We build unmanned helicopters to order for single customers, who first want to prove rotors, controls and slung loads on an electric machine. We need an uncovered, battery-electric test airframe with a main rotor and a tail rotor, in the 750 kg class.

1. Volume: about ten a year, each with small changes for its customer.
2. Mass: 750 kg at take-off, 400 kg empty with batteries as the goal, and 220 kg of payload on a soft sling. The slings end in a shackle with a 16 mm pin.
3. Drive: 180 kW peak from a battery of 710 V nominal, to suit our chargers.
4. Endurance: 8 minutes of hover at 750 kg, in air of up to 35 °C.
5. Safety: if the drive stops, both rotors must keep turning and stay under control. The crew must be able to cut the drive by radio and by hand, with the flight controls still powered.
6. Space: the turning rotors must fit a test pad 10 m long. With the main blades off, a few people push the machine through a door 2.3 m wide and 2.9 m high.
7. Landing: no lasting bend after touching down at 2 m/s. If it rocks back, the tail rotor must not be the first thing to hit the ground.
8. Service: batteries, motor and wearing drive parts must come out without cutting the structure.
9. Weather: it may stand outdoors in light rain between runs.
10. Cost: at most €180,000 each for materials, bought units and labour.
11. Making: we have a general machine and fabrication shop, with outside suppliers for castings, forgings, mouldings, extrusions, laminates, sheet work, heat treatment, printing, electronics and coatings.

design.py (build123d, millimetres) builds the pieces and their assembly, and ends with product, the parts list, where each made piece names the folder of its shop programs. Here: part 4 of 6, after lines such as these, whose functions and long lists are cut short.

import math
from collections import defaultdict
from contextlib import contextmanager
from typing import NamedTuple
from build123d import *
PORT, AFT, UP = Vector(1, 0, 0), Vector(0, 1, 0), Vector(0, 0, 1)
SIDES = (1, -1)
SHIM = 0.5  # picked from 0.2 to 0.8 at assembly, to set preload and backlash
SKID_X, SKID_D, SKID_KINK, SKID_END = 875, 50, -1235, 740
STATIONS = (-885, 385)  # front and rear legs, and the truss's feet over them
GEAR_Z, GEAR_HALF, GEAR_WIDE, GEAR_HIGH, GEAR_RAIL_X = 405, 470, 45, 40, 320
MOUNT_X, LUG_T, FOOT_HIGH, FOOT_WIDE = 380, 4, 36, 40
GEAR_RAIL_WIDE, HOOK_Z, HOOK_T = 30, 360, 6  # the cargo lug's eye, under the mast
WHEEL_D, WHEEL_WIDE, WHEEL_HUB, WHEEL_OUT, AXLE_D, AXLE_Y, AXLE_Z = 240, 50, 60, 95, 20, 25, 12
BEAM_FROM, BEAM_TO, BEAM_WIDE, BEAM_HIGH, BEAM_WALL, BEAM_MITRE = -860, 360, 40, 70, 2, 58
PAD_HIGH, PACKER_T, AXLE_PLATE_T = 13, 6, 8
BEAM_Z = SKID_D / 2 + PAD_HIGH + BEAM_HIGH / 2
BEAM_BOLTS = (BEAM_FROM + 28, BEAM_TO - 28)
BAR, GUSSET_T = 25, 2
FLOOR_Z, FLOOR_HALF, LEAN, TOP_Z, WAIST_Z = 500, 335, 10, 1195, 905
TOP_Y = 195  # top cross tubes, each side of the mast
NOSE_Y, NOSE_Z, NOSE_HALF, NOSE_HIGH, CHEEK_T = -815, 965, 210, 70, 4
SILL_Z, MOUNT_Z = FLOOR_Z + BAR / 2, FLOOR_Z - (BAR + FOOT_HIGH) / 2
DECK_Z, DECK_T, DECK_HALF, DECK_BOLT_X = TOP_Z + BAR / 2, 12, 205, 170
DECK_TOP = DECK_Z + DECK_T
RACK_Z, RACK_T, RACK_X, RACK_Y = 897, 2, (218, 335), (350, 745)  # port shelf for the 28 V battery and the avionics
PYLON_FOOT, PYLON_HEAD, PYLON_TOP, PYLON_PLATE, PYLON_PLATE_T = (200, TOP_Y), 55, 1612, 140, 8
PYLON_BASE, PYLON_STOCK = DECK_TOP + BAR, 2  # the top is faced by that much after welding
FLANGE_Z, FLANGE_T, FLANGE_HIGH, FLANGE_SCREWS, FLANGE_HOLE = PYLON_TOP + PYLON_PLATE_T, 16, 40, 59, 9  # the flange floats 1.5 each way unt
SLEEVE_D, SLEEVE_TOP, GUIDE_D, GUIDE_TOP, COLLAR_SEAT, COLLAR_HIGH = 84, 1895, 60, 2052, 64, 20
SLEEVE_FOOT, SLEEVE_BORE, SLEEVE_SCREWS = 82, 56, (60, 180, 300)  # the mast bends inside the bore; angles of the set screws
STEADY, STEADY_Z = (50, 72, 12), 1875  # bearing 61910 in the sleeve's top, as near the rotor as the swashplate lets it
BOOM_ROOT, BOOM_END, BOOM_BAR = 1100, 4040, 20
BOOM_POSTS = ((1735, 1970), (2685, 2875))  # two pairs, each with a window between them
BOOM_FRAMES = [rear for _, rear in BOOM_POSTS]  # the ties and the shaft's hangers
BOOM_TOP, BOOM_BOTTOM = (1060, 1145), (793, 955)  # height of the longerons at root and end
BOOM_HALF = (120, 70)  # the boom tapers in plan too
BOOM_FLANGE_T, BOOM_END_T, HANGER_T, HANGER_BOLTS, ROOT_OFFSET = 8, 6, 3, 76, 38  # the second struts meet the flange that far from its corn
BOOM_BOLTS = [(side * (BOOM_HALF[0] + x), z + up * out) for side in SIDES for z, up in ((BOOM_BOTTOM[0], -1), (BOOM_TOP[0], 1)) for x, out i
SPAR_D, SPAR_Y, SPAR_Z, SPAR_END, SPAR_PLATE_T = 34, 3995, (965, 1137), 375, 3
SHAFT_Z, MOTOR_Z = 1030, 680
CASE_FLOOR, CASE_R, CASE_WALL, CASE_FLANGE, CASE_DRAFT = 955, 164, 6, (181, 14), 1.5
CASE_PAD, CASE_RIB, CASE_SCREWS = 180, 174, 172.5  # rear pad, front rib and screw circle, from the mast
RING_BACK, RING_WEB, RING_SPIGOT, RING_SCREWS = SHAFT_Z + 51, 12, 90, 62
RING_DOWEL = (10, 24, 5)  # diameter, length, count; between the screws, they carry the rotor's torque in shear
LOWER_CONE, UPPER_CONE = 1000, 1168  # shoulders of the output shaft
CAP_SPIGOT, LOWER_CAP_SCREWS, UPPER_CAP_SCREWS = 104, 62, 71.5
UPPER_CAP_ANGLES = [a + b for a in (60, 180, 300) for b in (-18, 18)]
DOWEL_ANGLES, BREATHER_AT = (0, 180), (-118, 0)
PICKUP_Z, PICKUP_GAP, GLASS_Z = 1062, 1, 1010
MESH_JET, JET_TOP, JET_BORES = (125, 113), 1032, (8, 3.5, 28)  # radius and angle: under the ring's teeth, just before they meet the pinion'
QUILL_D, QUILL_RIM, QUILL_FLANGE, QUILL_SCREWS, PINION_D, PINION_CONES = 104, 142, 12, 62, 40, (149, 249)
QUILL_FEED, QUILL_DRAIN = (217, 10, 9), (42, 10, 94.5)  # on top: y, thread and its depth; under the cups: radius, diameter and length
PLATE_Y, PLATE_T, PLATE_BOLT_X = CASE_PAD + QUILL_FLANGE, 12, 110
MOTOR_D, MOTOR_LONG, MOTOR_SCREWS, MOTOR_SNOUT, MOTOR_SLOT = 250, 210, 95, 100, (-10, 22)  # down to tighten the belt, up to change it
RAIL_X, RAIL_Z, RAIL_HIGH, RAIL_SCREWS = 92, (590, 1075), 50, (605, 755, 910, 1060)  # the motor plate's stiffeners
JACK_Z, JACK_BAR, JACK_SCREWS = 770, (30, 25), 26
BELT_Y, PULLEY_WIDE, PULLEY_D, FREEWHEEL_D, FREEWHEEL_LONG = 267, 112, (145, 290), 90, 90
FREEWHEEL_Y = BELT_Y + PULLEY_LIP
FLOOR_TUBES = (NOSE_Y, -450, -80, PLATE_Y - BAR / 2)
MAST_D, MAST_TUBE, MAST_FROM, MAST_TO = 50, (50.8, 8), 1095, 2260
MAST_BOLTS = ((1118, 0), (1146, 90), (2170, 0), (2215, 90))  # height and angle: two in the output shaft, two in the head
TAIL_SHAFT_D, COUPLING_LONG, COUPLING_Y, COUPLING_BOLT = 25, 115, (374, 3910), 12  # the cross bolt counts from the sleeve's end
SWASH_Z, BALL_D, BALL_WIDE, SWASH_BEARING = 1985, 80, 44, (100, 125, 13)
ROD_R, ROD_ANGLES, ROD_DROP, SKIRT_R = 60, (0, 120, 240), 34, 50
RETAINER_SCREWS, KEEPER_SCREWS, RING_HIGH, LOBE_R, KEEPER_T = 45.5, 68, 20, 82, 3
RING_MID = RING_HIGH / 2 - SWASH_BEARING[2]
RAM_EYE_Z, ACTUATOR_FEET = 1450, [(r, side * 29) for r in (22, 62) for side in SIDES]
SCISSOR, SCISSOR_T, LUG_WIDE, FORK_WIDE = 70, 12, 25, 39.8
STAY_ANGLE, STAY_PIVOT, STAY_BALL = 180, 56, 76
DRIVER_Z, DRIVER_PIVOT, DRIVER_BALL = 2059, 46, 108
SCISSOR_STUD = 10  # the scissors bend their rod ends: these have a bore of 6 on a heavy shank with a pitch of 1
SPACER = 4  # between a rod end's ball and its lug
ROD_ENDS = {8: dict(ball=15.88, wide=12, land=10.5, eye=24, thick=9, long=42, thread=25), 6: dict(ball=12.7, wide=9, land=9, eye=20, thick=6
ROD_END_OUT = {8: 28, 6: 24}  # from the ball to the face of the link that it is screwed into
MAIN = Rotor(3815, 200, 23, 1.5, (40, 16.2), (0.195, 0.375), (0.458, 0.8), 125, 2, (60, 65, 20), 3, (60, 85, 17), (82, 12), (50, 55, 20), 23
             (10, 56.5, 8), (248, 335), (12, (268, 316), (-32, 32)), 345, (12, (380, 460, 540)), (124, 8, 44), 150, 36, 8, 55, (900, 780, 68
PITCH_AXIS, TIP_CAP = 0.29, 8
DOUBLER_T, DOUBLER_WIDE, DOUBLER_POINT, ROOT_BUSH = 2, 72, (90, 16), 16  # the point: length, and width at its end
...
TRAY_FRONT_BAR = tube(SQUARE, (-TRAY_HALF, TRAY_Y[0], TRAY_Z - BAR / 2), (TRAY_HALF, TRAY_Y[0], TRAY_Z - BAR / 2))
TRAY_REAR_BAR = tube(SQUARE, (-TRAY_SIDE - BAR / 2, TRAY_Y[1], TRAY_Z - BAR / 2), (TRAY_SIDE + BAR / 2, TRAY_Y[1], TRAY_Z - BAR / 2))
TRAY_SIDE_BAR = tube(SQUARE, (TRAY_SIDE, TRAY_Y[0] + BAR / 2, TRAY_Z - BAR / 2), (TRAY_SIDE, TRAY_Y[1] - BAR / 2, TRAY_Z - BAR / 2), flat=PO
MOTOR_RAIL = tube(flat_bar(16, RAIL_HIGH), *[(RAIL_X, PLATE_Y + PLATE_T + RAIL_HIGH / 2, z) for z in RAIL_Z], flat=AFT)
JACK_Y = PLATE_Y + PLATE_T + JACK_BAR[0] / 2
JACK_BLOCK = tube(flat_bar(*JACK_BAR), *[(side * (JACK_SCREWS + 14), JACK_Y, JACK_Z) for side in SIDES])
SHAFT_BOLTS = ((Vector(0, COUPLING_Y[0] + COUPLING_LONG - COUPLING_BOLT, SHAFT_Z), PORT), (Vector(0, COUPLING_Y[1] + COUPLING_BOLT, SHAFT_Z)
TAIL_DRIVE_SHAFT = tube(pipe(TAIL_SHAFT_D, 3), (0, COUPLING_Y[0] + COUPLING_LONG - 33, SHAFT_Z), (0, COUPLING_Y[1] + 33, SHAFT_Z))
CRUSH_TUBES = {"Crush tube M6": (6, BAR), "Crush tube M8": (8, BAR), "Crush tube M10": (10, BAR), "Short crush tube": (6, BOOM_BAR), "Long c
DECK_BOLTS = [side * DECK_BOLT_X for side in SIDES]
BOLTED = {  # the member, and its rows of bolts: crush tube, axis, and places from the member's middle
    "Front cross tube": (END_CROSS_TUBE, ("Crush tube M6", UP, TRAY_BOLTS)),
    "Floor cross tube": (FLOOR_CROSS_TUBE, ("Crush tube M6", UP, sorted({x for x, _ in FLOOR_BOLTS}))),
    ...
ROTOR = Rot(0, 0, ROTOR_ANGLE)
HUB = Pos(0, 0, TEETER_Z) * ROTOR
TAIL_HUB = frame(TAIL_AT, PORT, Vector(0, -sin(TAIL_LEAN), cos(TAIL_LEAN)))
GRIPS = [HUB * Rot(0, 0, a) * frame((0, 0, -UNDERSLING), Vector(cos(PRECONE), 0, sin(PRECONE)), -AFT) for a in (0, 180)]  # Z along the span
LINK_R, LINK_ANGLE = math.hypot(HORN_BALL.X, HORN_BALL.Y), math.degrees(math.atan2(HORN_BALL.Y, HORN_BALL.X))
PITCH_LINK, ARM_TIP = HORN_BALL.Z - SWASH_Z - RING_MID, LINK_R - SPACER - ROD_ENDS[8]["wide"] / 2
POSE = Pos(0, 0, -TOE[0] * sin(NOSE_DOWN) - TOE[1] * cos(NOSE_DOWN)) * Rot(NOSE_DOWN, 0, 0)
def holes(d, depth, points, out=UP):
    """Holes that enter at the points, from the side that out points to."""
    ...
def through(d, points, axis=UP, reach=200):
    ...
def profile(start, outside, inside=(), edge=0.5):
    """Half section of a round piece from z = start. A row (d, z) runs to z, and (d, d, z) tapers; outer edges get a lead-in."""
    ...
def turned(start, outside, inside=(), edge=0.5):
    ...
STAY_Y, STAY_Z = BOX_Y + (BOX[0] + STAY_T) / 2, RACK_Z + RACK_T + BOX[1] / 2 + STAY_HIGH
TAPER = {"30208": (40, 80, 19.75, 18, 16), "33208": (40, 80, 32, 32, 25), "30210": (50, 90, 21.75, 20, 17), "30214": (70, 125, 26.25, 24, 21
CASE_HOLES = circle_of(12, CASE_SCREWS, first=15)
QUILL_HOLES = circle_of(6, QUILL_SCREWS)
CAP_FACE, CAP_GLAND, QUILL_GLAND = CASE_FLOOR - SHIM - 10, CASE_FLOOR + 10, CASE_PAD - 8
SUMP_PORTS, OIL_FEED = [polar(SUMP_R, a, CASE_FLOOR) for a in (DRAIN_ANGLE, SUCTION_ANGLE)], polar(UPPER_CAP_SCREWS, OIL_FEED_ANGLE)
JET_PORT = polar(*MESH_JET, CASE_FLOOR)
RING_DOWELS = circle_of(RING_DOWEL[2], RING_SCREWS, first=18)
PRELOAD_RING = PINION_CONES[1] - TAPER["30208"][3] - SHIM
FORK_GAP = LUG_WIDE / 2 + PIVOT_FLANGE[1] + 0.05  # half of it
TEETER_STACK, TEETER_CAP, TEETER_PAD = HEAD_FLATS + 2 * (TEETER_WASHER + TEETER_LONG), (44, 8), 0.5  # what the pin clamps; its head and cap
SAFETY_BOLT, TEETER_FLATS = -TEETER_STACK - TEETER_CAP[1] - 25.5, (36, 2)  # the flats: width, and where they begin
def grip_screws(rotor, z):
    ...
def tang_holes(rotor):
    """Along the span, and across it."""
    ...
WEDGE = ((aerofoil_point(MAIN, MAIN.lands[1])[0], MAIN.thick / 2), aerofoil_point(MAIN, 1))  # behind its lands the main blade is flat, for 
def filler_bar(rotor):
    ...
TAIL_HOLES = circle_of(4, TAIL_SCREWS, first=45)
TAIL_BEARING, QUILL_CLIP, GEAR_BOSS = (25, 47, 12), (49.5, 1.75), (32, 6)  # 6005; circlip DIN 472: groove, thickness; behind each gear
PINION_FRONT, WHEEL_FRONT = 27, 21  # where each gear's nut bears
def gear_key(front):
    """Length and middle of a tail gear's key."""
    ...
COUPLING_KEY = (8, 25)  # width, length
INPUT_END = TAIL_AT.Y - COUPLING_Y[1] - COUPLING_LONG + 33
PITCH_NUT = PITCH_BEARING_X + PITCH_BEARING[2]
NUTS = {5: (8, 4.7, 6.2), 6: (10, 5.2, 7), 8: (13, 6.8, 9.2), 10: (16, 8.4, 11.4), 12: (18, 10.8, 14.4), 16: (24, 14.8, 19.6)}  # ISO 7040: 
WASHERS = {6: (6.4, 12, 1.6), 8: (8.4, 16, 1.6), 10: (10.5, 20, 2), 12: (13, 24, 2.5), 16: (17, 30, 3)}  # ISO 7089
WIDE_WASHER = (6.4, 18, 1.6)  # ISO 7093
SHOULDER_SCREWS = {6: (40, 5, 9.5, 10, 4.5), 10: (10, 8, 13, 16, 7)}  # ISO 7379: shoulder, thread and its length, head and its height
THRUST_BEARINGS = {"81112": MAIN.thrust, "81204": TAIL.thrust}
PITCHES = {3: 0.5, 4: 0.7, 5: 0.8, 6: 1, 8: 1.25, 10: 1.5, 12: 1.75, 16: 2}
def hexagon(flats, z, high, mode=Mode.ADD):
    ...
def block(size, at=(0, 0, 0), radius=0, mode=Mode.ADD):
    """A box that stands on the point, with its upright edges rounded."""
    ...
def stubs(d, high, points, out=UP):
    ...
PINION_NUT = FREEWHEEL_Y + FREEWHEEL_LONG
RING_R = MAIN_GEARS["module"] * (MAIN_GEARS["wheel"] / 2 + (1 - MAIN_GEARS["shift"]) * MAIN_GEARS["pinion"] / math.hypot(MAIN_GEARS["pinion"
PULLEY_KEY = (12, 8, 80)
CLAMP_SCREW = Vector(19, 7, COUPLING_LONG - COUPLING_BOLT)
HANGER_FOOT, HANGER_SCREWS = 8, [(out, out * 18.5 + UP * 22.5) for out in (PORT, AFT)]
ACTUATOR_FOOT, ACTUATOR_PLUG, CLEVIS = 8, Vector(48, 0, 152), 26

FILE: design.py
def make_coax_socket():
    with BuildPart() as socket:
        revolve(profile(-13, [(12, 0), (11, 16)], [(0, 6), (8, 16)], 0), Axis.Z)
        hexagon(16, 0, 3)
    return socket.part


def make_ideal_diode():
    with BuildPart() as diode:
        block(DIODE, radius=3)
        stubs(9, 8, [(0, side * 13, DIODE[2]) for side in SIDES])
        holes(4, 9, [(0, side * DIODE_FEET, 0) for side in SIDES], -UP)
    return diode.part


def make_master_switch():
    """Put in from below the panel; its key comes out when it is off."""
    with BuildPart() as switch:
        revolve(profile(-BOX_T - 30, [(32, -BOX_T), (22, 12), (12, 16)]), Axis.Z)
        block((4, 18, 18), (0, 0, 16), 1.5)
        stubs(8, 10, [(0, side * 8, -BOX_T - 30) for side in SIDES], -UP)
    return switch.part


def make_switch_nut():
    with BuildPart() as nut:
        hexagon(26, 0, 5)
        through(22, [(0, 0, 0)])
    return nut.part


def make_board_post():
    return turned(BOX_T, [(12, BOX_T + 1), (5, STANDOFF)], edge=0)


def make_stop_body():
    return turned(-13, [(22, 0), (29.5, 11)], [(0, 5), (18.3, 11)])


def make_stop_head():
    with BuildPart() as head:
        revolve(profile(10, [(18.2, 20), (40, 39)], edge=0), Axis.Z)
        fillet(head.edges().group_by(Axis.Z)[-1], 9)
    return head.part


def make_stop_nut():
    with BuildPart() as nut:
        revolve(profile(-8, [(29, -2)], [(22, -2)], 0), Axis.Z)
        through(2.9, circle_of(12, 14.5))
    return nut.part


def make_stop_contacts():
    with BuildPart() as contacts:
        block((29.5, 29.5, 6), (0, 0, -19), 2)
        block((20, 38, 28), (0, 0, -47))
    return contacts.part


def make_antenna():
    with BuildPart() as antenna:
        revolve(profile(0, [(66, 20)], edge=0), Axis.Z)
        fillet(antenna.edges().group_by(Axis.Z)[-1], 12)
        stubs(6, 29, [(0, 0, 0)], -UP)
    return antenna.part


def make_altimeter():
    """Hangs under z = 0."""
    with BuildPart() as altimeter:
        block((2 * ALTIMETER_FEET + 30, 80, 22), (0, 0, -22), 8)
        stubs(12, 10, [(0, 40, -12)], AFT)
        holes(5, 10, [(side * ALTIMETER_FEET, 0, 0) for side in SIDES])
    return altimeter.part


def make_radio_antenna():
    """Hangs under z = 0."""
    return turned(-190, [(6, 10, -30), (10, 28, -10), (28, 0), (12, 14)])


# ---- Assembly: every copy gets its place, its body, its joins and its step here

PLACES, BODIES, JOINS, ORDER, JOINTS, LOOPS = defaultdict(list), defaultdict(list, frame=[]), [], [], [], []
BENCHES = [ORDER]
TO_PORT, TO_STARBOARD, TO_FRONT, TO_FLOOR = PORT * 1000, -PORT * 1000, -AFT * 1300, -UP * 1200  # ways out of the truss
UPRIGHT, SIDEWAYS = frame((0, 0, 0), -AFT, PORT), frame((0, 0, 0), PORT, AFT)  # plates sketched in x, z and in y, z


def xyz(*p):
    return [round(v, 4) for v in point(POSE, *p)]


def heading(v):
    return [round(c, 7) for c in way(POSE, v)]


def copy(piece, place, body="frame", **joins):
    PLACES[piece].append(POSE * place)
    name = f"{piece}-{len(PLACES[piece])}"
    BODIES[body].append(name)
    JOINS.extend([name, other, how] for how, others in joins.items() for other in ([others] if isinstance(others, str) else others))
    return name


def step(names, side=None, travel=0, via=(), **words):
    """side and travel: the way out of its place; via: further moves, until it is clear of the airframe."""
    if via:
        words["path"] = [heading(move) for move in (side * travel, *via)]
    elif side:
        words |= {"from": heading(side), "travel": travel}
    BENCHES[-1].append({"put": list(names), **words})
    return names


def put(piece, place, side=None, travel=0, body="frame", via=(), **joins):
    return step([copy(piece, place, body, **joins)], side, travel, via)[0]


@contextmanager
def bench(name):
    """What is put inside is built aside first."""
    BENCHES.append([])
    yield ["@" + name]
    ORDER.append({"group": name, "steps": BENCHES.pop()})


def put_bolted(piece, place, side=None, travel=0, **joins):
    """A member whose crush tubes are welded in on the bench."""
    member, *rows = BOLTED[piece]
    with bench(f"{piece.lower()} {len(PLACES[piece]) + 1}") as group:
        name = put(piece, place, **joins)
        for crush, axis, places in rows:
            own, long = way(member.place.inverse(), axis), CRUSH_TUBES[crush][1]
            step([copy(crush, place * frame((member.length / 2 + x, 0, 0), PORT, own) * Pos(-long / 2, 0, 0), weld=name) for x in places], way(place, own), long)
    step(group, side, travel)
    return name


def screws(size, length, heads, out, body="frame", via=()):
    """Class 12.9; in tapped holes they are set with locking compound, which seals them too."""
    return step([copy(f"Screw M{size}x{length}", frame(p, out), body) for p in heads], out, length, via)


def bolts(size, grip, heads, out, body="frame", via=(), nuts_via=()):
    """Through that grip, with nylon-insert nuts."""
    length = next(n for n in (16, *range(20, 71, 5), *range(80, 121, 10)) if n >= grip + NUTS[size][2] + PITCHES[size])
    screws(size, length, heads, out, body, via)
    step([copy(f"Nut M{size}", frame(Vector(p) - out * grip, -out), body) for p in heads], -out, length - grip, nuts_via)


def fitted_bolts(size, length, grip, heads, out, body, rings=()):
    """Class 10.9; the shank fills the reamed hole past the last shear plane, and a washer lies under the nylon-insert nut. rings: piece and thickness of what else does."""
    step([copy(f"Fitted bolt M{size}x{length}", frame(p, out), body) for p in heads], out, length)
    for piece, thick in (*rings, (f"Washer M{size}", WASHERS[size][2]), (f"Nut M{size}", 0)):
        step([copy(piece, frame(Vector(p) - out * grip, -out), body) for p in heads], -out, length - grip)
        grip += thick


def bearing(code, place, side, travel, outer, inner):
    """outer, inner: the body of each ring, and what it is pressed into or onto, if that is there yet."""
    return step([copy(f"Bearing {code} {ring} ring", place, body, press=seat) for ring, (body, seat) in (("outer", outer), ("inner", inner))], side, travel)


def key(size, shaft, floor, z, body):
    put("Key {}x{}x{}".format(*size), shaft * frame((floor, 0, z), PORT, UP), way(shaft, PORT), size[1], body)


def joint(name, kind, on, at, axis, span=None, **words):
    JOINTS.append({"name": name, "type": kind, "on": on, "moves": name, "at": xyz(at), "axis": heading(axis), **({"range": span} if span else {}), **words})


def ball_loop(a, b, at):
    LOOPS.append({"between": [a, b], "type": "ball", "at": xyz(at)})


def link(name, piece, size, ends, bores, carriers, body, pitches=("", "")):
    along = (ends[1] - ends[0]).normalized()
    with bench(name) as rod:
        put(piece, frame(ends[0], along), body=body)
        for at, out, bore, carrier, pitch in zip(ends, (-along, along), bores, carriers, pitches):
            step(jammed_rod_end(f"M{size}{pitch}", at, out, bore, ROD_END_OUT[size], body, carrier), out, 15)
    return rod


def jammed_rod_end(kind, at, out, bore, reach, body, carrier):
    """A rod end with its jam nut, whose ball stands reach out of the tapped face; the ball moves with the carrier of its bolt."""
    place = frame(at, out, bore.cross(out))
    with bench(f"rod end {kind} {len(PLACES[f'Rod end {kind}']) + 1}") as end:
        step([copy(f"Rod end {kind}", place, body), copy(f"Rod end ball {kind}", frame(at, bore.cross(out).cross(bore), bore.cross(out)), carrier)])
        put(f"Thin nut {kind}", place * Pos(0, 0, -reach), -out, 16, body)
    return end


def spaced_screw(size, length, at, out, slip, body):
    """Holds the ball at that point on a spacer, which slips in sideways."""
    half = ROD_ENDS[size]["wide"] / 2
    put("Rod end spacer" if size == 8 else "Small spacer", frame(at - out * (half + SPACER), out), slip, 16, body)
    if length:
        screws(size, length, [at + out * half], out, body)


def coned_screw(length, at, out, body):
    """A conical spacer keeps the head of this M8 screw clear of the swivelling eye; it is tightened to 30 N m, in a self-locking steel thread."""
    seat = at + out * (ROD_ENDS[8]["wide"] / 2 + SPACER)
    put("Rod end spacer", frame(seat, -out), out, 10, body)
    screws(8, length, [seat], out, body)


# ---- Weldments

def weld_gear():
    """Welded warm, then quenched and tempered as one to 36 HRC: it springs back from a landing at 2 m/s."""
    crosses = [put("Gear cross tube", Pos(0, STATIONS[0]) * GEAR_CROSS_TUBE.place)]
    rails = [put("Gear rail", sided(GEAR_RAIL.place, side), AFT, 30, weld=crosses) for side in SIDES]
    crosses.append(put("Gear cross tube", Pos(0, STATIONS[1]) * GEAR_CROSS_TUBE.place, AFT, 30, weld=rails))
    beam = put("Hook beam", HOOK_BEAM.place, -UP, 45, weld=rails)
    put("Cargo lug", Pos(0, 0, HOOK_Z) * SIDEWAYS, -UP, 45, weld=beam)
    for side in SIDES:
        legs = [put("Leg", Pos(0, y) * sided(LEG.place, side), -UP, 30, weld=cross) for y, cross in zip(STATIONS, crosses)]
        skid = put("Skid tube", sided(SKID_TUBE.place, side), across(-way(LEG.place, PORT), side), 50, weld=legs)
        put("Skid tip", sided(SKID_TIP.place, side), -AFT, 30, weld=skid)
        for y in BEAM_BOLTS:
            put("Beam pad", Pos(side * SKID_X, y) * BEAM_PAD.place, UP, 20, weld=skid)
        for y, *members in zip(STATIONS, crosses, legs):
            for face in SIDES:
                put("Gear lug", sided(Pos(MOUNT_X, y + face * (GEAR_WIDE + LUG_T) / 2, MOUNT_Z) * UPRIGHT, side), AFT * face, 20, weld=members)


def fit_wheels(side):
    """For handling on the ground; two screws take the beam off for flight"""
    skid = Pos(side * SKID_X, 0, 0)
    with bench(f"wheel beam {len(PLACES['Wheel beam']) + 1}") as group:
        beam = put("Wheel beam", skid * WHEEL_BEAM.place)
        for out in (PORT, -PORT):
            axle, name = skid * frame((0, AXLE_Y, AXLE_Z), out), f"wheel {len(PLACES['Tyre']) + 1}"
            packer = put("Axle packer", skid * Pos(out * (BEAM_WIDE + PACKER_T) / 2) * Pos(0, AXLE_Y, BEAM_Z) * SIDEWAYS, out, 10, weld=beam)
            hanger = put("Axle plate", skid * Pos(out * ((BEAM_WIDE + AXLE_PLATE_T) / 2 + PACKER_T)) * Pos(0, AXLE_Y, AXLE_Z) * SIDEWAYS, out, 10, weld=packer)
            stub = put("Stub axle", axle, out, 10, weld=hanger)
            step([copy(piece, axle * Pos(0, 0, WHEEL_OUT), name) for piece in ("Wheel rim", "Tyre")], out, 70)
            put("Circlip 20", axle * Pos(0, 0, WHEEL_OUT + WHEEL_HUB / 2 + 0.25), out, 7, snap=stub)
            joint(name, "hinge", "frame", point(axle, 0, 0, WHEEL_OUT), PORT)
    step(group, UP, 60)
    screws(8, 12, [(side * SKID_X, y, BEAM_Z - BEAM_HIGH / 2 + BEAM_WALL) for y in BEAM_BOLTS], UP)


def weld_side(side):
    """One side of the centre truss, welded flat on a table."""
    out, skin = across(way(SIDE, UP), side), sided(SIDE * Pos(0, 0, BAR + GUSSET_T / 2), side)
    lay = lambda piece, member, *others: put(piece, sided(member.place, side), out, 30, weld=others)
    with bench("port side" if side > 0 else "starboard side") as group:
        bottom = put("Bottom rail", sided(BOTTOM_RAIL.place, side))
        front, rear, long = lay("Front post", FRONT_POST, bottom), lay("Rear post", REAR_POST, bottom), lay("Long diagonal", LONG_DIAGONAL, bottom)
        top = lay("Top rail", TOP_RAIL, front, rear, long)
        brace, short = lay("Front brace", FRONT_BRACE, bottom, front), lay("Short diagonal", SHORT_DIAGONAL, front, long)
        lay("Post brace", POST_BRACE, rear, long)
        for piece, members in (("Toe gusset", (bottom, brace)), ("Post gusset", (bottom, front)), ("Heel gusset", (bottom, long, rear)), ("Waist gusset", (front, brace, short)),
                               ("Shoulder gusset", (top, front, long)), ("Rear gusset", (top, rear)), ("Diagonal gusset", (short, long))):
            put(piece, skin, out, 10, weld=members)
    return group, dict(bottom=bottom, top=top, front=front, rear=rear)

def weld_truss():
    (port_side, port), (starboard_side, starboard) = (weld_side(side) for side in SIDES)
    with bench("truss") as truss:
        step(port_side)
        span = lambda piece, member, y, on: (put_bolted if piece in BOLTED else put)(piece, Pos(0, y) * member.place, -PORT, 30, weld=(port[on], starboard[on]))
        ends = [span(piece, END_CROSS_TUBE, y, "bottom") for piece, y in zip(("Front cross tube", "Rear cross tube"), STATIONS)]
        floor = [span(piece, FLOOR_CROSS_TUBE, y, "bottom") for piece, y in zip(3 * ["Floor cross tube"] + ["Motor cross tube"], FLOOR_TUBES)]
        for y in MODULE_TUBES:
            span("Module cross tube", FLOOR_CROSS_TUBE, y, "bottom")
        waist = span("Waist cross tube", WAIST_CROSS_TUBE, 0, "front")
        top_front, top_rear = span("Top front tube", TOP_CROSS_TUBE, -TOP_Y, "top"), span("Top rear tube", TOP_CROSS_TUBE, TOP_Y, "top")
        step(starboard_side, -PORT, 30)
        nose = []
        for side in SIDES:
            for y, end in zip(STATIONS, ends):
                put_bolted("Truss foot", Pos(0, y) * sided(FOOT.place, side), -UP, 30, weld=end)
            put("Front diagonal", sided(FRONT_DIAGONAL.place, side), -AFT, 30, weld=(waist, top_front))
            prop = put("Nose prop", sided(NOSE_PROP.place, side), UP, 30, weld=floor[0])
            put("Prop gusset", sided(Pos(0, NOSE_Y - (BAR + GUSSET_T) / 2) * UPRIGHT, side), UP, 30, weld=(floor[0], prop))
            nose += [put("Upper nose brace", sided(UPPER_NOSE_BRACE.place, side), -AFT, 30, weld=top_front), put("Lower nose brace", sided(LOWER_NOSE_BRACE.place, side), -AFT, 30, weld=waist), prop]
        beam = put("Nose beam", NOSE_BEAM.place, -AFT, 30, weld=nose)
        for side, brace in zip(SIDES, nose[::3]):
            put("Nose cheek", Pos(side * (NOSE_HALF + CHEEK_T / 2), 0, 0) * SIDEWAYS, PORT * side, 10, weld=(beam, brace))
        put_bolted("Shelf tube", SHELF_TUBE.place, UP, 30, weld=nose[::3])
        struts = [put(piece, sided(member.place, side), AFT, 30, weld=top_rear) for piece, member in (("Upper root strut", UPPER_ROOT_STRUT), ("Side root strut", SIDE_ROOT_STRUT)) for side in SIDES]
        struts += [put(piece, member.place, AFT, 30, weld=root) for piece, member, root in (
            ("Port root strut", PORT_ROOT_STRUT, port["rear"]), ("Starboard root strut", STARBOARD_ROOT_STRUT, starboard["rear"]), ("Bottom root diagonal", BOTTOM_ROOT_DIAGONAL, port["rear"]))]
        put("Boom flange", Pos(0, ROOT_Y + BOOM_FLANGE_T / 2) * UPRIGHT, AFT, 10, weld=struts)
        arm = put("Rack arm", RACK_ARM.place, AFT, 30, weld=port["rear"])
        put("Rack plate", Pos(0, 0, RACK_Z + RACK_T / 2), UP, 10, weld=arm)
        put("Stay lug", Pos(0, STAY_Y) * UPRIGHT, PORT, 20, weld=struts[0])
    return truss


def weld_pylon():
    with bench("pylon") as pylon:
        crosses = [put_bolted("Pylon cross tube", Pos(0, TOP_Y) * PYLON_CROSS_TUBE.place)]
        rails = [put("Pylon rail", sided(PYLON_RAIL.place, side), -AFT, 30, weld=crosses) for side in SIDES]
        crosses.append(put_bolted("Pylon cross tube", Pos(0, -TOP_Y) * PYLON_CROSS_TUBE.place, -AFT, 30, weld=rails))
        step([copy("Weld nut M10", Pos(x, y, PYLON_BASE), weld=cross) for y, cross in zip((TOP_Y, -TOP_Y), crosses) for x in DECK_BOLTS], UP, 10)
        legs = [put("Pylon leg", Rot(0, 0, a) * sided(PYLON_LEG.place, side), UP, 30, weld=cross) for a, cross in zip((0, 180), crosses) for side in SIDES]
        put("Pylon top", Pos(0, 0, PYLON_TOP + PYLON_PLATE_T / 2), UP, 10, weld=legs)
        for piece, angle, foot, pair in (("Pylon web", 90, TOP_Y, (0, 1)), ("Pylon web", 270, TOP_Y, (2, 3)), ("Pylon tie", 0, PYLON_FOOT[0], (0, 3)), ("Pylon tie", 180, PYLON_FOOT[0], (1, 2))):
            face = Rot(0, 0, angle) * frame((foot, 0, PYLON_BASE), Vector(PYLON_TOP - PYLON_BASE, 0, foot - PYLON_HEAD), AFT) * Pos(0, 0, (BAR + GUSSET_T) / 2)
            put(piece, face, way(face, UP), 10, weld=[legs[k] for k in pair])
            for k, hand in zip(pair, SIDES if angle == 0 else SIDES[::-1]) if piece == "Pylon tie" else ():
                put("Pylon gusset", face * Rot(0, 90 - 90 * hand, 0), way(face, UP), 10, weld=legs[k])
    return pylon


def weld_boom():
    with bench("boom") as boom:
        flange = put("Boom flange", Pos(0, BOOM_ROOT - BOOM_FLANGE_T / 2) * UPRIGHT)
        tops, bottoms = ([put(piece, turned_over(member, side), AFT, 30, weld=flange) for side in SIDES] for piece, member in (("Top longeron", TOP_LONGERON), ("Bottom longeron", BOTTOM_LONGERON)))
        end = put("Boom end plate", Pos(0, BOOM_END + BOOM_END_T / 2) * UPRIGHT, AFT, 10, weld=tops + bottoms)
        stations = [y for pair in BOOM_POSTS for y in pair]
        posts = [[put(f"{word} boom post", sided(boom_post(y).place, side), across(BOOM_OUT, side), 30, weld=pair) for side, *pair in zip(SIDES, tops, bottoms)]
                 for word, y in zip(("First", "Second", "Third", "Fourth"), stations)]
        first = put("Front top lacing", FRONT_TOP_LACING.place, UP, 60, weld=flange)
        upper = [flange, put_bolted("Antenna tie", ANTENNA_TIE.place, ANTENNA_TIE.face(UP).z_dir, 30, weld=[*tops, first]), put("Rear top tie", REAR_TOP_TIE.place, UP, 30, weld=tops), end]
        lower = [flange, *[put(piece, member.place, -UP, 30, weld=bottoms) for piece, member in (("Front bottom tie", FRONT_BOTTOM_TIE), ("Rear bottom tie", REAR_BOTTOM_TIE), ("End tie", END_TIE))]]
        for bay, name in enumerate(("Front", "Middle", "Rear")):
            if bay:
                put(f"{name} top lacing", plan_lacing(bay, BOOM_TOP).place, REAR_TOP_TIE.face(UP).z_dir, 20, weld=upper[bay:bay + 2])
            put(f"{name} bottom lacing", plan_lacing(bay, BOOM_BOTTOM).place, BOOM_DOWN, 20, weld=lower[bay:bay + 2])
            if bay < 2:
                put(f"{'Rear' if bay else 'Front'} hanger plate", Pos(0, BOOM_FRAMES[bay] - (BOOM_BAR - HANGER_T) / 2, SHAFT_Z) * UPRIGHT, -AFT, 20, weld=posts[2 * bay + 1])
            for k, side in enumerate(SIDES):
                ends, out = [flange, *[pair[k] for pair in posts], end][2 * bay:2 * bay + 2], across(BOOM_OUT, side)
                inner = put(f"{name} falling lacing", sided(lacing(bay, -1).place, side), out, 20, weld=ends)
                put(f"{name} rising lacing", sided(lacing(bay, 1).place, side), out, 20, weld=[*ends, inner])
        for k, side in enumerate(SIDES):
            for y, pair in zip(stations, posts):
                for line, member, chords, hand in ((BOOM_BOTTOM, BOTTOM_LONGERON, bottoms, 1), (BOOM_TOP, TOP_LONGERON, tops, -1)):
                    seat = frame(boom_point(line, y) + BOOM_OUT * (BOOM_BAR + 1) / 2, BOOM_OUT * hand, way(member.place, PORT))
                    put("Boom gusset", sided(seat, side), across(BOOM_OUT, side), 10, weld=(chords[k], pair[k]))
        cheek = put("Spar plate", BOOM_SKIN * Pos(0, 0, SPAR_PLATE_T / 2), BOOM_OUT, 10, weld=(tops[0], bottoms[0]))
        for z in SPAR_Z:
            spar = put("Stabiliser spar", Pos(0, 0, z) * STABILISER_SPAR.place, PORT, 30, weld=cheek)
            put("Spar plug", frame((SPAR_END, SPAR_Y, z), PORT), PORT, 25, glue=spar)
        put("Tail guard", Pos(), -UP, 30, weld=lower[2:])
        skid, down = put("Tail skid", Pos(), AFT, 30, weld=end), (TAIL_SKID_PATH[2] - TAIL_SKID_PATH[1]).normalized()
        put("Skid shoe", frame(TAIL_SKID_PATH[2], down), down, 30, glue=skid)
        put("Tube plug", Pos(TAIL_SKID_PATH[0]), UP, 15, press=skid)
    return boom


def weld_tray():
    with bench("tray") as tray:
        rear = put_bolted("Tray rear bar", TRAY_REAR_BAR.place)
        sides = [put("Tray side bar", sided(TRAY_SIDE_BAR.place, side), -AFT, 30, weld=rear) for side in SIDES]
        front = put_bolted("Tray front bar", TRAY_FRONT_BAR.place, -AFT, 30, weld=sides)
        put("Tray plate", Pos(0, NOSE_MODULE_Y, TRAY_Z + TRAY_T / 2), UP, 10, weld=(front, rear, *sides))
        for side in SIDES:
            put("Strut lug", Pos(side * (STRUT_X - ROD_ENDS[8]["wide"] / 2 - SPACER - STRUT_LUG_T / 2), TRAY_Y[0], STRUT_Z) * SIDEWAYS, UP, 20, weld=front)
    return tray


# ---- Main drive

INPUT, MOTOR = frame((0, 0, SHAFT_Z), AFT, UP), frame((0, PLATE_Y, MOTOR_Z), AFT, -PORT)
PICKUP = frame((0, -RING_R - PICKUP_GAP, PICKUP_Z), -AFT)


def cross_bolts(places, length, grip):
    for z, angle in places:
        out = polar(1, angle + ROTOR_ANGLE)
        fitted_bolts(12, length, grip, [UP * z + out * grip / 2], out, "main rotor")


def build_gearbox():
    lower, upper = frame((0, 0, LOWER_CONE - TAPER["30210"][2])), frame((0, 0, UPPER_CONE + TAPER["30214"][2]), -UP)
    with bench("output shaft") as output:
        shaft = put("Output shaft", ROTOR, body="main rotor")
        gear = put("Ring gear", Pos(0, 0, SHAFT_Z) * ROTOR, -UP, 100, "main rotor")
        screws(10, 25, circle_of(10, RING_SCREWS, RING_BACK + 14, ROTOR_ANGLE), UP, "main rotor")
        step([copy("Dowel 10x24", ROTOR * Pos(p + UP * (RING_BACK + 14 - RING_DOWEL[1])), "main rotor", press=(shaft, gear)) for p in RING_DOWELS], UP, 26)
        put("Cone 30210", lower, -UP, 25, "main rotor", press=shaft)
        put("Cone 30214", upper, UP, 60, "main rotor", press=shaft)
        put("Mast", ROTOR, UP, 130, "main rotor")
        cross_bolts(MAST_BOLTS[:2], 105, 82)
    with bench("lower cap") as bottom:
        cap = put("Lower cap", Pos())
        put("Cup 30210", lower, UP, 20, press=cap)
        put("Plug M16", frame((0, 0, CAP_FACE), -UP), -UP, 13)
        put("Lower shim", Pos(0, 0, CASE_FLOOR - SHIM / 2), UP, 45)
        step([copy("O-ring 99x3", Pos(0, 0, CAP_GLAND))], in_place="opened")
    with bench("deck") as lid:
        cap = put("Upper cap", Pos())
        put("Cup 30214", upper, -UP, 25, press=cap)
        put("Seal 70x90x10", Pos(0, 0, DECK_TOP - 10), UP, 12, press=cap)
        put("Upper shim", Pos(0, 0, DECK_Z - SHIM / 2), UP, 15)
        put("Deck", Pos(0, 0, DECK_Z + DECK_T / 2), UP, 15)
        screws(8, 30, [polar(UPPER_CAP_SCREWS, a, DECK_TOP) for a in UPPER_CAP_ANGLES], UP)
        put("Breather", Pos(*BREATHER_AT, DECK_TOP), UP, 12)
        put("Hose nipple", Pos(OIL_FEED + UP * DECK_TOP), UP, 12)
    with bench("gearbox") as gearbox:
        case = put("Gearbox case", Pos())
        step(bottom, -UP, 45)
        screws(8, 25, circle_of(6, LOWER_CAP_SCREWS, CAP_FACE), -UP)
        for piece, port in zip(("Plug M16", "Hose nipple"), SUMP_PORTS):
            put(piece, frame(port, -UP), -UP, 13)
        put("Mesh jet", Pos(JET_PORT), -UP, JET_TOP - CASE_FLOOR + 2)
        step([copy("Dowel 8x20", Pos(polar(CASE_SCREWS, a, DECK_Z - 10)), press=case) for a in DOWEL_ANGLES], UP, 12)
        step(output, UP, 235)
        step(lid, UP, MAST_TO - UPPER_CONE)
        screws(8, 30, [p + UP * DECK_TOP for p in CASE_HOLES], UP)
    return gearbox


def build_quill():
    axis = frame((0, 0, SHAFT_Z), AFT, PORT)
    front, rear = INPUT * frame((0, 0, PINION_CONES[0] + TAPER["33208"][2]), -UP), INPUT * Pos(0, 0, PINION_CONES[1] - TAPER["30208"][2])
    with bench("pinion") as stem:
        pinion = put("Main pinion", INPUT, body="input shaft")
        put("Cone 33208", front, AFT, 265, "input shaft", press=pinion)
        put("Cone spacer", INPUT, AFT, 245, "input shaft")
        put("Shim ring", INPUT * Pos(0, 0, PRELOAD_RING), AFT, 190, "input shaft")
    with bench("quill") as group:
        quill = put("Pinion quill", axis)
        put("Pinion shim", axis * Pos(0, 0, CASE_PAD + SHIM / 2), -AFT, 35)
        step([copy("O-ring 99x3", axis * Pos(0, 0, QUILL_GLAND))], in_place="opened")
        put("Cup 33208", front, -AFT, 30, press=quill)
        put("Cup 30208", rear, AFT, 40, press=quill)
        step(stem, -AFT, 260)
        put("Cone 30208", rear, AFT, 190, "input shaft", press=pinion)
        put("Seal sleeve", INPUT, AFT, 170, "input shaft")
        put("Seal 50x80x8", INPUT * Pos(0, 0, BELT_Y - 15), AFT, 160, press=quill)
    return group


def fit_coupling(place, shaft, **joins):
    step([copy("Coupling", place, "input shaft", press=shaft), copy("Coupling sleeve", place, "input shaft", **joins)], way(place, UP), 35)


def fit_drive():
    step(build_gearbox(), UP, 295)
    put("Speed pickup", PICKUP, -AFT, 30)
    put("Thin nut M12x1", frame((0, -CASE_RIB, PICKUP_Z), -AFT), -AFT, 35)
    put("Sight glass", frame((0, -CASE_RIB, GLASS_Z), -AFT), -AFT, 10)
    step(build_quill(), AFT, 400, [TO_FLOOR])
    put("Motor plate", Pos(0, PLATE_Y + PLATE_T / 2) * UPRIGHT, AFT, 80, via=[UP * 27.5, AFT * 170, TO_FLOOR])
    screws(8, 40, [(p.X, PLATE_Y + PLATE_T, SHAFT_Z + p.Y) for p in QUILL_HOLES], AFT, via=[AFT * 300, TO_FLOOR])
    put("Small nipple", Pos(0, QUILL_FEED[0], SHAFT_Z + QUILL_D / 2), UP, 10)
    bolts(8, PLATE_T + BAR, [(side * PLATE_BOLT_X, PLATE_Y + PLATE_T, FLOOR_Z) for side in SIDES], AFT, via=[TO_FLOOR])
    step([copy("Motor stator", MOTOR), copy("Motor rotor", MOTOR, "motor")], -AFT, 165)
    seats = [point(MOTOR, p) for p in circle_of(4, MOTOR_SCREWS, PLATE_T, 45)]
    step([copy("Washer M10", frame(p, AFT)) for p in seats], AFT, 5)
    screws(10, 30, [p + AFT * WASHERS[10][2] for p in seats], AFT)
    for side in SIDES:
        put("Motor rail", Pos((side - 1) * RAIL_X, 0, 0) * MOTOR_RAIL.place, AFT, 60, via=[TO_FLOOR])
        screws(8, 60, [(side * RAIL_X, PLATE_Y + PLATE_T + RAIL_HIGH, z) for z in RAIL_SCREWS], AFT, via=[AFT * 20, TO_FLOOR])
    with bench("belt jack") as jack:
        put("Jack block", JACK_BLOCK.place)
        put("Thin nut M12", Pos(0, JACK_Y, JACK_Z + JACK_BAR[1] / 2), UP, 10)
        put("Jack screw", Pos(0, JACK_Y, MOTOR_Z + MOTOR_SNOUT / 2 + 80), UP, 85)
    step(jack, AFT, 300, [TO_FLOOR])
    screws(10, 40, [(side * JACK_SCREWS, JACK_Y + JACK_BAR[0] / 2, JACK_Z) for side in SIDES], AFT)
    low, high = MOTOR * Pos(0, 0, BELT_Y - PLATE_Y), INPUT * Pos(0, 0, FREEWHEEL_Y)
    key(PULLEY_KEY, low, PINION_D / 2 - 5, PULLEY_WIDE / 2, "motor")
    put("Motor pulley", low, AFT, PULLEY_WIDE, "motor")
    put("Pulley washer", low * Pos(0, 0, PULLEY_WIDE), AFT, 10, "motor")
    screws(12, 30, [point(low, 0, 0, PULLEY_WIDE + 6)], AFT, "motor")
    key(PULLEY_KEY, high, PINION_D / 2 - 5, FREEWHEEL_LONG / 2, "input shaft")
    with bench("rotor pulley") as wheel:
        ring, _ = step([copy(piece, high, "input shaft") for piece in ("Freewheel ring", "Freewheel hub")])
        key(PULLEY_KEY, high, FREEWHEEL_D / 2 - 5, FREEWHEEL_LONG / 2, "input shaft")
        sheave = put("Rotor pulley", INPUT * Pos(0, 0, BELT_Y), -AFT, PULLEY_WIDE, "input shaft", press=ring)
        put("Circlip 90", high * Pos(0, 0, FREEWHEEL_LONG + 0.05), AFT, 22, "input shaft", snap=sheave)
    step(wheel, AFT, 145, [TO_FLOOR])
    put("Thin nut M36", INPUT * Pos(0, 0, PINION_NUT), AFT, 52, "input shaft")
    step([copy("Belt", frame((0, BELT_Y, SHAFT_Z), AFT, -PORT))], in_place="wound")
    key((COUPLING_KEY[0], 7, COUPLING_KEY[1]), INPUT, TAIL_SHAFT_D / 2 - 4, COUPLING_Y[0] + 16.5, "input shaft")
    fit_coupling(FRONT_COUPLING, "Main pinion-1")
    joint("main rotor", "hinge", "frame", UP * SHAFT_Z, -UP)
    joint("input shaft", "hinge", "frame", INPUT.position, AFT)
    joint("motor", "hinge", "frame", MOTOR.position, AFT)


# ---- Controls

# The rams share collective and cyclic; the flight computer keeps them within the swashplate's tilt of each other, which their ranges leave out
COLLECTIVE, CYCLIC, RAM_TRAVEL, BLADE_PITCH, TAIL_PITCH, TAIL_TRAVEL = [-4, 36], [-10, 10], [-14, 46], [-12, 24], [-8, 20], [-8, 19]
SWASH = Pos(0, 0, SWASH_Z)


def fit_pylon():
    for k, a in enumerate(ROD_ANGLES, 1):
        base = Rot(0, 0, a) * Pos(ROD_R, 0, DECK_TOP)
        step([copy("Actuator case", base), copy("Actuator ram", base, f"ram {k}")], UP, 40)
        screws(6, 20, [point(base, *foot, ACTUATOR_FOOT) for foot in ACTUATOR_FEET], UP)
        joint(f"ram {k}", "slide", "frame", polar(ROD_R, a, RAM_EYE_Z), UP, RAM_TRAVEL)
    step(weld_pylon(), UP, MAST_TO - DECK_TOP + 10)
    for side in SIDES:
        screws(10, 75, [(side * DECK_BOLT_X, end * TOP_Y, DECK_Z - BAR) for end in SIDES], -UP, via=[-UP * 235, TO_PORT * side])
    _, inner = bearing("61910", Pos(0, 0, STEADY_Z), UP, MAST_TO - STEADY_Z + 5, ("frame", []), ("main rotor", []))
    JOINS.append([inner, "Mast-1", "glue"])
    with bench("sleeve") as group:
        flange = put("Mast flange", Pos(0, 0, FLANGE_Z))
        sleeve = put("Mast sleeve", Pos(), UP, FLANGE_HIGH, press=flange)
        collar = put("Stay collar", Rot(0, 0, STAY_ANGLE) * Pos(0, 0, SLEEVE_TOP), UP, 160, press=sleeve)
        pivot_bushes(polar(STAY_PIVOT, STAY_ANGLE, SLEEVE_TOP + COLLAR_HIGH / 2), polar(1, STAY_ANGLE + 90), "frame", collar)
        for a, radius, z in (*[(a, SLEEVE_FOOT / 2, FLANGE_Z + FLANGE_HIGH - 12) for a in SLEEVE_SCREWS], (STAY_ANGLE + 180, COLLAR_SEAT / 2, SLEEVE_TOP + COLLAR_HIGH / 2)):
            put("Set screw M6x6", frame(polar(radius + 6.05, a, z), polar(1, a)), polar(1, a), 12)
    step(group, UP, MAST_TO - FLANGE_Z + 10)
    seats = circle_of(6, FLANGE_SCREWS, FLANGE_Z + FLANGE_T, 30)
    step([copy("Wide washer M6", Pos(p)) for p in seats], UP, 30)
    screws(6, 25, [p + UP * WIDE_WASHER[2] for p in seats], UP)


def pivot_bushes(at, pin, body, seat):
    """One from each side, flush with a lug or a narrow fork."""
    for side in SIDES:
        put("Bush 6x8x6", frame(at + pin * side * LUG_WIDE / 2, -pin * side), pin * side, 8, body, press=seat)


def fit_scissor(name, angle, pivot, ball, on, ring):
    """Two equal links between a collar's lug and a rod end in a ring."""
    out, pin = polar(1, angle), polar(1, angle + 90)
    half = (ball - pivot) / 2
    bulge = half.cross(pin).normalized() * math.sqrt(SCISSOR**2 - half.length**2)
    knuckle = pivot + half + (bulge if bulge.dot(out) > 0 else -bulge)
    for start, end, body, parent in ((pivot, knuckle, f"{name} arm", on), (knuckle, ball, f"{name} link", f"{name} arm")):
        along = (end - start).normalized()
        with bench(body) as group:
            fork = put("Scissor link", frame(start, along.cross(pin), along), body=body)
            for side in SIDES:
                put("Flanged bush 6x8x7", frame(start + pin * side * FORK_GAP, -pin * side), -pin * side, 8, body, press=fork)
            pivot_bushes(end, pin, body, fork)
        step(group, (start - pivot + out * SCISSOR).normalized(), 25)
        seat = frame(start - pin * SHOULDER_SCREWS[6][0] / 2, pin)
        put("Shoulder screw 6x40", seat, pin, 50, body)
        put("Nut M5", seat * Rot(180, 0, 0), -pin, 10, body)
        joint(body, "hinge", parent, start, pin, [-60, 60])
    step([copy("Washer M6", frame(ball + pin * side * ROD_ENDS[6]["wide"] / 2, pin * side), body) for side in SIDES], along.cross(pin) * along.cross(pin).dot(out) / abs(along.cross(pin).dot(out)), 15)
    bolts(6, LUG_WIDE, [ball + pin * LUG_WIDE / 2], pin, body)
    ball_loop(body, ring, ball)


def fit_swashplate():
    for k, a in enumerate(ROD_ANGLES, 1):
        out, pin, ends = polar(1, a), polar(1, a + 90), [polar(ROD_R, a, z) for z in (RAM_EYE_Z, SWASH_Z - ROD_DROP)]
        step(link(f"push rod {k}", "Push rod", 8, ends, (pin, out), (f"ram {k}", "cyclic"), f"push rod {k}"), UP, 60, [out * 8, UP * 150])
        bolts(8, CLEVIS, [ends[0] + pin * CLEVIS / 2], pin, f"ram {k}")
        joint(f"push rod {k}", "ball", f"ram {k}", ends[0], UP, [-6, 6])
        ball_loop(f"push rod {k}", "cyclic", ends[1])
    turning, wide, lobe = SWASH * Rot(0, 0, LINK_ANGLE), SWASH_BEARING[2], LINK_ANGLE - 90
    stay, driver = polar(STAY_BALL, STAY_ANGLE, SWASH_Z - ROD_DROP), polar(DRIVER_BALL, lobe, SWASH_Z + RING_MID)
    with bench("ball retainer") as lid:
        put("Ball liner", SWASH, -UP, 12, "cyclic", press=put("Ball retainer", SWASH, body="cyclic"))
    with bench("swashplate") as plate:
        ring = put("Fixed ring", SWASH, body="cyclic")
        for a in ROD_ANGLES:
            put("Lock insert M8", frame(polar(SKIRT_R, a, SWASH_Z - ROD_DROP), polar(1, a)), polar(1, a), 12, "cyclic")
        put("Ball liner", SWASH * Rot(180, 0, 0), UP, 12, "cyclic", press=ring)
        put("Swash ball", SWASH, UP, 25, "collective")
        outer, _ = bearing("61820", SWASH * Pos(0, 0, -wide), UP, 40, ("swashplate", []), ("cyclic", ring))
        step(lid, UP, 25)
        screws(4, 20, circle_of(6, RETAINER_SCREWS, SWASH_Z + 12, 30), UP, "cyclic")
        put("Turning ring", turning, UP, 40, "swashplate", press=outer)
        for out in circle_of(2, 1, first=LINK_ANGLE):
            put("Lock insert M8", frame(out * ARM_TIP + UP * (SWASH_Z + RING_MID), out), out, 12, "swashplate")
        put("Bearing keeper", turning * Pos(0, 0, -wide - KEEPER_T / 2), -UP, 35, "swashplate")
        screws(4, 10, circle_of(6, KEEPER_SCREWS, SWASH_Z - wide - KEEPER_T, LINK_ANGLE), -UP, "swashplate")
        for ball, angle, reach, body, carrier in ((stay, STAY_ANGLE, STAY_BALL - SKIRT_R, "cyclic", "stay link"), (driver, lobe, DRIVER_BALL - LOBE_R, "swashplate", "driver link")):
            step(jammed_rod_end(f"M{SCISSOR_STUD}x1", ball, polar(1, angle), polar(1, angle + 90), reach, body, carrier), polar(1, angle), 15)
    step(plate, UP, MAST_TO - SLEEVE_TOP)
    for a in ROD_ANGLES:
        ball, out = polar(ROD_R, a, SWASH_Z - ROD_DROP), polar(1, a)
        spaced_screw(8, None, ball, out, polar(1, a + 90), "cyclic")
        coned_screw(30, ball, out, "cyclic")
    joint("collective", "slide", "frame", SWASH.position, UP, COLLECTIVE)
    joint("cyclic", "ball", "collective", SWASH.position, UP, {"tilt": CYCLIC, "lean": CYCLIC, "turn": [-5, 5]})
    joint("swashplate", "hinge", "cyclic", SWASH.position, -UP)
    fit_scissor("stay", STAY_ANGLE, polar(STAY_PIVOT, STAY_ANGLE, SLEEVE_TOP + COLLAR_HIGH / 2), stay, "frame", "cyclic")
    pivot = polar(DRIVER_PIVOT, lobe, DRIVER_Z + COLLAR_HIGH / 2)
    with bench("driver collar") as group:
        pivot_bushes(pivot, polar(1, LINK_ANGLE), "main rotor", put("Driver collar", Rot(0, 0, lobe) * Pos(0, 0, DRIVER_Z), body="main rotor"))
    step(group, UP, MAST_TO - DRIVER_Z + 5)
    bolts(6, 68, [polar(34, LINK_ANGLE, DRIVER_Z + COLLAR_HIGH / 2)], polar(1, LINK_ANGLE), "main rotor")
    fit_scissor("driver", lobe, pivot, driver, "main rotor", "swashplate")


# ---- Rotors

def sizes(*numbers):
    return "x".join(f"{n:g}" for n in numbers)

def fit_grip(rotor, word, place, hub, body, pitch):
    """The spindle goes into the hub with its thrust bearing and horn, and is bolted; the grip closes over them."""
    span, code = way(place, UP), next(code for code, size in THRUST_BEARINGS.items() if size == rotor.thrust)
    with bench(f"{body} horn") as arm:
        horn = put(f"{word} horn", place, body=body)
        put("Bush " + sizes(*rotor.bush), place * Pos(0, 0, rotor.hub + rotor.washer), -span, 25, body, press=horn)
    with bench(f"{body} spindle") as group:
        spindle = put(f"{word} spindle", place, body=hub)
        seat = place * Pos(0, 0, rotor.seat)
        step([copy(f"Shaft washer {code}", seat * frame(UP * rotor.thrust[2], -UP), hub, press=spindle), copy(f"Caged rollers {code}", seat * Pos(0, 0, rotor.thrust[2] / 2), hub),
              copy(f"Housing washer {code}", seat, body)], -span, 105)
        step(arm, -span, 90)
        put(f"{word} thrust washer", place, -span, 70, hub)
    start, size, bolt, thick = rotor.socket
    step(group, span, rotor.hub - start + 2)
    fitted_bolts(size, 115 if rotor is MAIN else 55, thick, [point(place, 0, -thick / 2, bolt)], -way(place, AFT), hub)
    with bench(f"{body} barrel") as barrel:
        grip = put(f"{word} grip", place, body=body)
        put("Bush " + sizes(*rotor.outer_bush), place * Pos(0, 0, rotor.reach - rotor.outer_bush[2] + 1), -span, 100, body, press=grip)
    step(barrel, span, 100)
    screws(rotor.screws[2], 30 if rotor is MAIN else 20, [point(place, p) for p in grip_screws(rotor, rotor.seat + rotor.recess + rotor.flange[1])], span, body)
    joint(body, "hinge", hub, place.position, -span, pitch)


def build_blade(rotor, word, place, body):
    """Filler and doublers are bonded undrilled, in a fixture that gives the root the tang's thickness; then the root is drilled as one."""
    span, down = way(place, UP), way(place, AFT)
    with bench(f"{body} blade") as group:
        blade = put(f"{word} blade", place, body=body)
        put(f"{word} root filler", place * filler_bar(rotor).place, -span, filler_bar(rotor).length, body, glue=blade)
        if rotor is MAIN:
            put("Nose weight", place * Pos(WEIGHT_X, 0, 0), -span, WEIGHT_END - rotor.root, body, glue=blade)
            rear = [put(piece, place, -way(place, PORT), 10, body, glue=blade) for piece in ("Trailing section", "Trailing core")]
            (x0, y0), (x1, y1) = WEDGE
            for side in SIDES:
                skin = place * frame(((x0 + x1) / 2, side * (y0 + y1) / 2, 0), Vector(y1 - y0, side * (x0 - x1), 0), UP) * Pos(0, 0, SKIN_T / 2)
                put("Trailing skin", skin, way(skin, UP), 10, body, glue=[blade, *rear])
                under = blade
                for k, name in enumerate(("Long", "Middle", "Short")):
                    under = put(f"{name} doubler", place * frame((0, side * (rotor.thick + (2 * k + 1) * DOUBLER_T) / 2, 0), AFT, UP), down * side, 10, body, glue=under)
            step([copy("Root bush", place * frame(UP * s, AFT), body, press=blade) for s in rotor.blade_bolts[1]], down, rotor.stack)
        put(f"{word} tip cap", place * Pos(0, 0, rotor.radius - TIP_CAP), span, 25, body, glue=blade)
        if rotor is MAIN:
            for k in range(SLUGS):
                put("Balance weight", place * Pos(WEIGHT_X, 0, k * SLUG_LONG), span, WEIGHT_SHORT + TIP_CAP, body)
            step([copy("Screw M6x70", place * Pos(WEIGHT_X, 0, WEIGHT_END + SLUGS * SLUG_LONG), body)], span, WEIGHT_SHORT + 2 * TIP_CAP + 5)
    return group


def fit_blade(rotor, word, place, body):
    """Grip, straps and blade are clamped in a jig and reamed together, and stay a numbered set. The straps are laid on, and no bolt is tightened until all are in."""
    down, half, (size, places) = way(place, AFT), rotor.stack / 2 + rotor.strap[1], rotor.blade_bolts
    lay = lambda side: put(f"{word} strap", place * frame((0, side * (half - rotor.strap[1] / 2), 0), AFT, UP), down * side, 15, body)
    lay(1)
    step(build_blade(rotor, word, place, body), -down, 50)
    lay(-1)
    *inner, outer = [point(place, x, -half, s) for s, x in tang_holes(rotor) + [(s, 0) for s in places]]
    if rotor is MAIN:
        fitted_bolts(size, 70, 2 * half, [*inner, outer], -down, body)
    else:
        fitted_bolts(size, 35, 2 * half, inner, -down, body)
        fitted_bolts(size, 40, 2 * half, [outer], -down, body, [("Tail balance weight", TAIL_WEIGHT[1])])


def fit_main_rotor():
    pin = way(HUB, AFT)
    with bench("mast head") as group:
        head = put("Mast head", ROTOR, body="main rotor")
        put("Teeter stop", ROTOR, -UP, STOP_Z[1] - HEAD_FROM, "main rotor", press=head)
        put("Circlip 62", ROTOR * Pos(0, 0, STOP_Z[0] - 2.05), -UP, STOP_Z[0] - HEAD_FROM, "main rotor", snap=head)
    step(group, UP, MAST_TO - HEAD_FROM + 5)
    cross_bolts(MAST_BOLTS[2:], 85, HEAD_D)
    with bench("main hub") as group:
        hub = put("Main hub", HUB, body="teeter")
        for side in SIDES:
            inner, outer = (HUB * frame(AFT * side * y, AFT * side) for y in (TEETER_STACK / 2 - TEETER_LONG, HUB_WINDOW / 2))
            step([copy("Needle bearing outer ring", outer, "teeter", press=hub), copy("Needle bearing inner ring", inner, "main rotor")], pin * side, 32)
        for k, place in enumerate(GRIPS, 1):
            fit_grip(MAIN, "Main", place, "teeter", f"pitch {k}", BLADE_PITCH)
    step(group, UP, 120)
    step([copy("Teeter washer", HUB * frame(AFT * side * HEAD_FLATS / 2, AFT * side), "main rotor") for side in SIDES], UP, 60)
    head = HUB * frame(AFT * TEETER_STACK / 2, AFT, UP)
    cap = head * frame(-UP * TEETER_STACK, -UP)
    put("Teeter pin", head, pin, 175, "main rotor")
    put("Teeter cap", cap, -pin, 45, "main rotor")
    put("Nut M16", cap * Pos(0, 0, TEETER_CAP[1]), -pin, 35, "main rotor")
    bolts(5, 13, [point(head, 6.5, 0, SAFETY_BOLT)], UP, "main rotor")
    joint("teeter", "hinge", "main rotor", HUB.position, pin, [-TEETER, TEETER], holds_by="load")
    for k, place in enumerate(GRIPS, 1):
        span, out, body, name = way(place, UP), polar(1, LINK_ANGLE + 180 * (k - 1)), f"pitch {k}", f"pitch link {k}"
        low, high = out * LINK_R + UP * (SWASH_Z + RING_MID), point(place, MAIN.arm, 0, MAIN.pickup)
        put("Horn post", place * Pos(MAIN.arm, 0, 0), -span, 10, body)
        step(link(name, "Pitch link", 8, (low, high), (out, span), ("swashplate", body), name, ("x1", "")), way(place, PORT), 30)
        coned_screw(120, high, -span, body)
        put("Nut M8", place * Pos(MAIN.arm, 0, MAIN.seat + MAIN.recess), span, 16, body)
        spaced_screw(8, None, low, out, out.cross(UP), "swashplate")
        coned_screw(30, low, out, "swashplate")
        joint(name, "ball", "swashplate", low, UP, [-14, 14])
        ball_loop(name, body, high)
        fit_blade(MAIN, "Main", place, body)


APEX = Vector(0, TAIL_AT.Y, SHAFT_Z)
TAIL_INPUT, TAIL_OUTPUT, TAIL_COVER = frame(APEX, -AFT, -PORT), frame(APEX, -PORT, way(TAIL_HUB, PORT)), frame(APEX, PORT, -UP)
FRONT_COUPLING, REAR_COUPLING = INPUT * Pos(0, 0, COUPLING_Y[0]), TAIL_INPUT * Pos(0, 0, INPUT_END - 33)


def build_tail_quill(place, piece, gear, front, body):
    out, wide = way(place, UP), TAIL_BEARING[2]
    with bench(f"{body} quill") as group:
        quill = put("Tail quill", frame(APEX, out, UP))
        put("Tail shim", frame(APEX + out * (TAIL_CASE + SHIM / 2), out, UP), -out, 16)
        rings = bearing("6005", place * Pos(0, 0, TAIL_SHOULDER - wide), out, 25, ("frame", []), (body, []))
        put("Seal 32x47x7", place * Pos(0, 0, TAIL_QUILL - 7), out, 10, press=quill)
        put("Bearing spacer", place, -out, 200, body)
        rings += bearing("6005", place * Pos(0, 0, GEAR_BACK), -out, 20, ("frame", quill), (body, []))
        put("Circlip 47", place * Pos(0, 0, GEAR_BACK - QUILL_CLIP[1] - 0.05), -out, 8, snap=quill)
        shaft = put(piece, place, out, 260, body, press=rings[1::2])
        key((6, 6, gear_key(front)[0]), place, GEAR_BORE / 2 - 3.5, gear_key(front)[1], body)
        put(gear, place, -out, 35, body)
        put("Thin nut M20", place * Pos(0, 0, front - 6), -out, 8, body)
    return group, shaft


def build_tail_gearbox():
    quills = [build_tail_quill(*args) for args in ((TAIL_INPUT, "Tail input shaft", "Tail wheel", WHEEL_FRONT, "input shaft"), (TAIL_OUTPUT, "Tail rotor shaft", "Tail pinion", PINION_FRONT, "tail rotor"))]
    with bench("pitch rod") as rod:
        shank = put("Pitch rod", TAIL_COVER, body="spider")
        outer, _ = bearing("30-8", TAIL_COVER * Pos(0, 0, PITCH_BEARING_X), PORT, 25, ("tail ram", []), ("spider", shank))
        put("Nut M8", TAIL_COVER * Pos(0, 0, PITCH_NUT), PORT, 12, "spider")
        cup = put("Bearing cup", TAIL_COVER, PORT, 30, "tail ram", press=outer)
        put("Circlip 22", TAIL_COVER * Pos(0, 0, PITCH_BEARING_X - 1), -PORT, 460, "tail ram", snap=cup)
        step([copy("Tail actuator case", TAIL_COVER), copy("Tail actuator ram", TAIL_COVER, "tail ram")], PORT, 20)
        bolts(5, 16, [point(TAIL_COVER, -8, 0, RAM_BOLT)], UP, "tail ram")
    with bench("tail gearbox") as gearbox:
        put("Tail case", TAIL_COVER)
        put("Plug M16", frame(APEX + Vector(0, -10, TAIL_CASE + 2)), UP, 13)
        for (group, shaft), out in zip(quills, (-AFT, -PORT)):
            step(group, out, 45)
            screws(6, 20, [point(frame(APEX, out, UP), p) + out * (TAIL_CASE + 8) for p in TAIL_HOLES], out, via=[UP * 200])
        put("Bush 10x12x10", TAIL_OUTPUT * Pos(0, 0, -TAIL_AT.X + TRUNNION_LONG / 2 - 10), -PORT, 12, "tail rotor", press=shaft)
        put("Tail cover", TAIL_COVER, PORT, 10)
        screws(6, 20, [point(TAIL_COVER, p) + PORT * (TAIL_CASE + COVER_T) for p in TAIL_HOLES], PORT)
        step(rod, PORT, 525)
        screws(5, 16, [point(TAIL_COVER, p) for p in circle_of(4, COVER_SCREWS, TAIL_CASE + COVER_BOSS + 6)], PORT)
        key((COUPLING_KEY[0], 7, COUPLING_KEY[1]), TAIL_INPUT, TAIL_SHAFT_D / 2 - 4, INPUT_END - 16.5, "input shaft")
        fit_coupling(REAR_COUPLING, quills[0][1], clamp="Tail drive shaft-1")
    return gearbox


def fit_tail():
    step(weld_boom(), AFT, 30)
    for x, z in BOOM_BOLTS:
        clear = TO_PORT * math.copysign(1, x) if abs(x) > BOOM_HALF[0] else TO_FLOOR * math.copysign(1, SHAFT_Z - z)
        bolts(8, 2 * BOOM_FLANGE_T, [(x, BOOM_ROOT, z)], AFT, via=[clear], nuts_via=[clear])
    seats = []
    for y, grip, behind, before in ((BOOM_ROOT, 2 * BOOM_FLANGE_T, 230, 230), *[(y - BOOM_BAR / 2 + HANGER_T, HANGER_T, 340, 80) for y in BOOM_FRAMES]):
        seats.append(frame((0, y, SHAFT_Z), AFT, PORT))
        step([copy("Hanger housing", seats[-1]), copy("Hanger ring", seats[-1], "input shaft")], AFT, 40, [-UP * 80, TO_PORT] if y < BOOM_FRAMES[0] else [-UP * 35, TO_PORT])
        bolts(8, grip + HANGER_FOOT, [(side * HANGER_BOLTS / 2, y + HANGER_FOOT, SHAFT_Z) for side in SIDES], AFT, via=[AFT * behind, TO_PORT], nuts_via=[-AFT * before, TO_PORT])
    put("Tail drive shaft", TAIL_DRIVE_SHAFT.place, AFT, BOOM_END - COUPLING_Y[0], "input shaft", clamp="Coupling sleeve-1")
    for (out, mouth), drop in zip(HANGER_SCREWS, (26, 0)):
        step([copy("Set screw M6x6", seat * frame(mouth, out), "input shaft") for seat in seats], way(seats[0], out), 7, [AFT * 150 - UP * drop, TO_PORT])
    step(build_tail_gearbox(), AFT, 140)
    for coupling in (FRONT_COUPLING, REAR_COUPLING):
        screws(6, 20, [point(coupling, CLAMP_SCREW)], way(coupling, AFT), "input shaft")
    for at, out in SHAFT_BOLTS:
        bolts(8, 54, [at + out * 27], out, "input shaft", via=[PORT * 30, TO_FLOOR])
    for side in SIDES:
        bolts(8, 8 + BOOM_END_T, [(p.X, BOOM_END + BOOM_END_T + 8, SHAFT_Z + p.Y) for p in TAIL_HOLES if p.Y * side > 0], AFT, via=[UP * side * 300])
    joint("tail rotor", "hinge", "frame", TAIL_AT, -PORT)
    joint("tail ram", "slide", "frame", APEX, PORT, TAIL_TRAVEL)
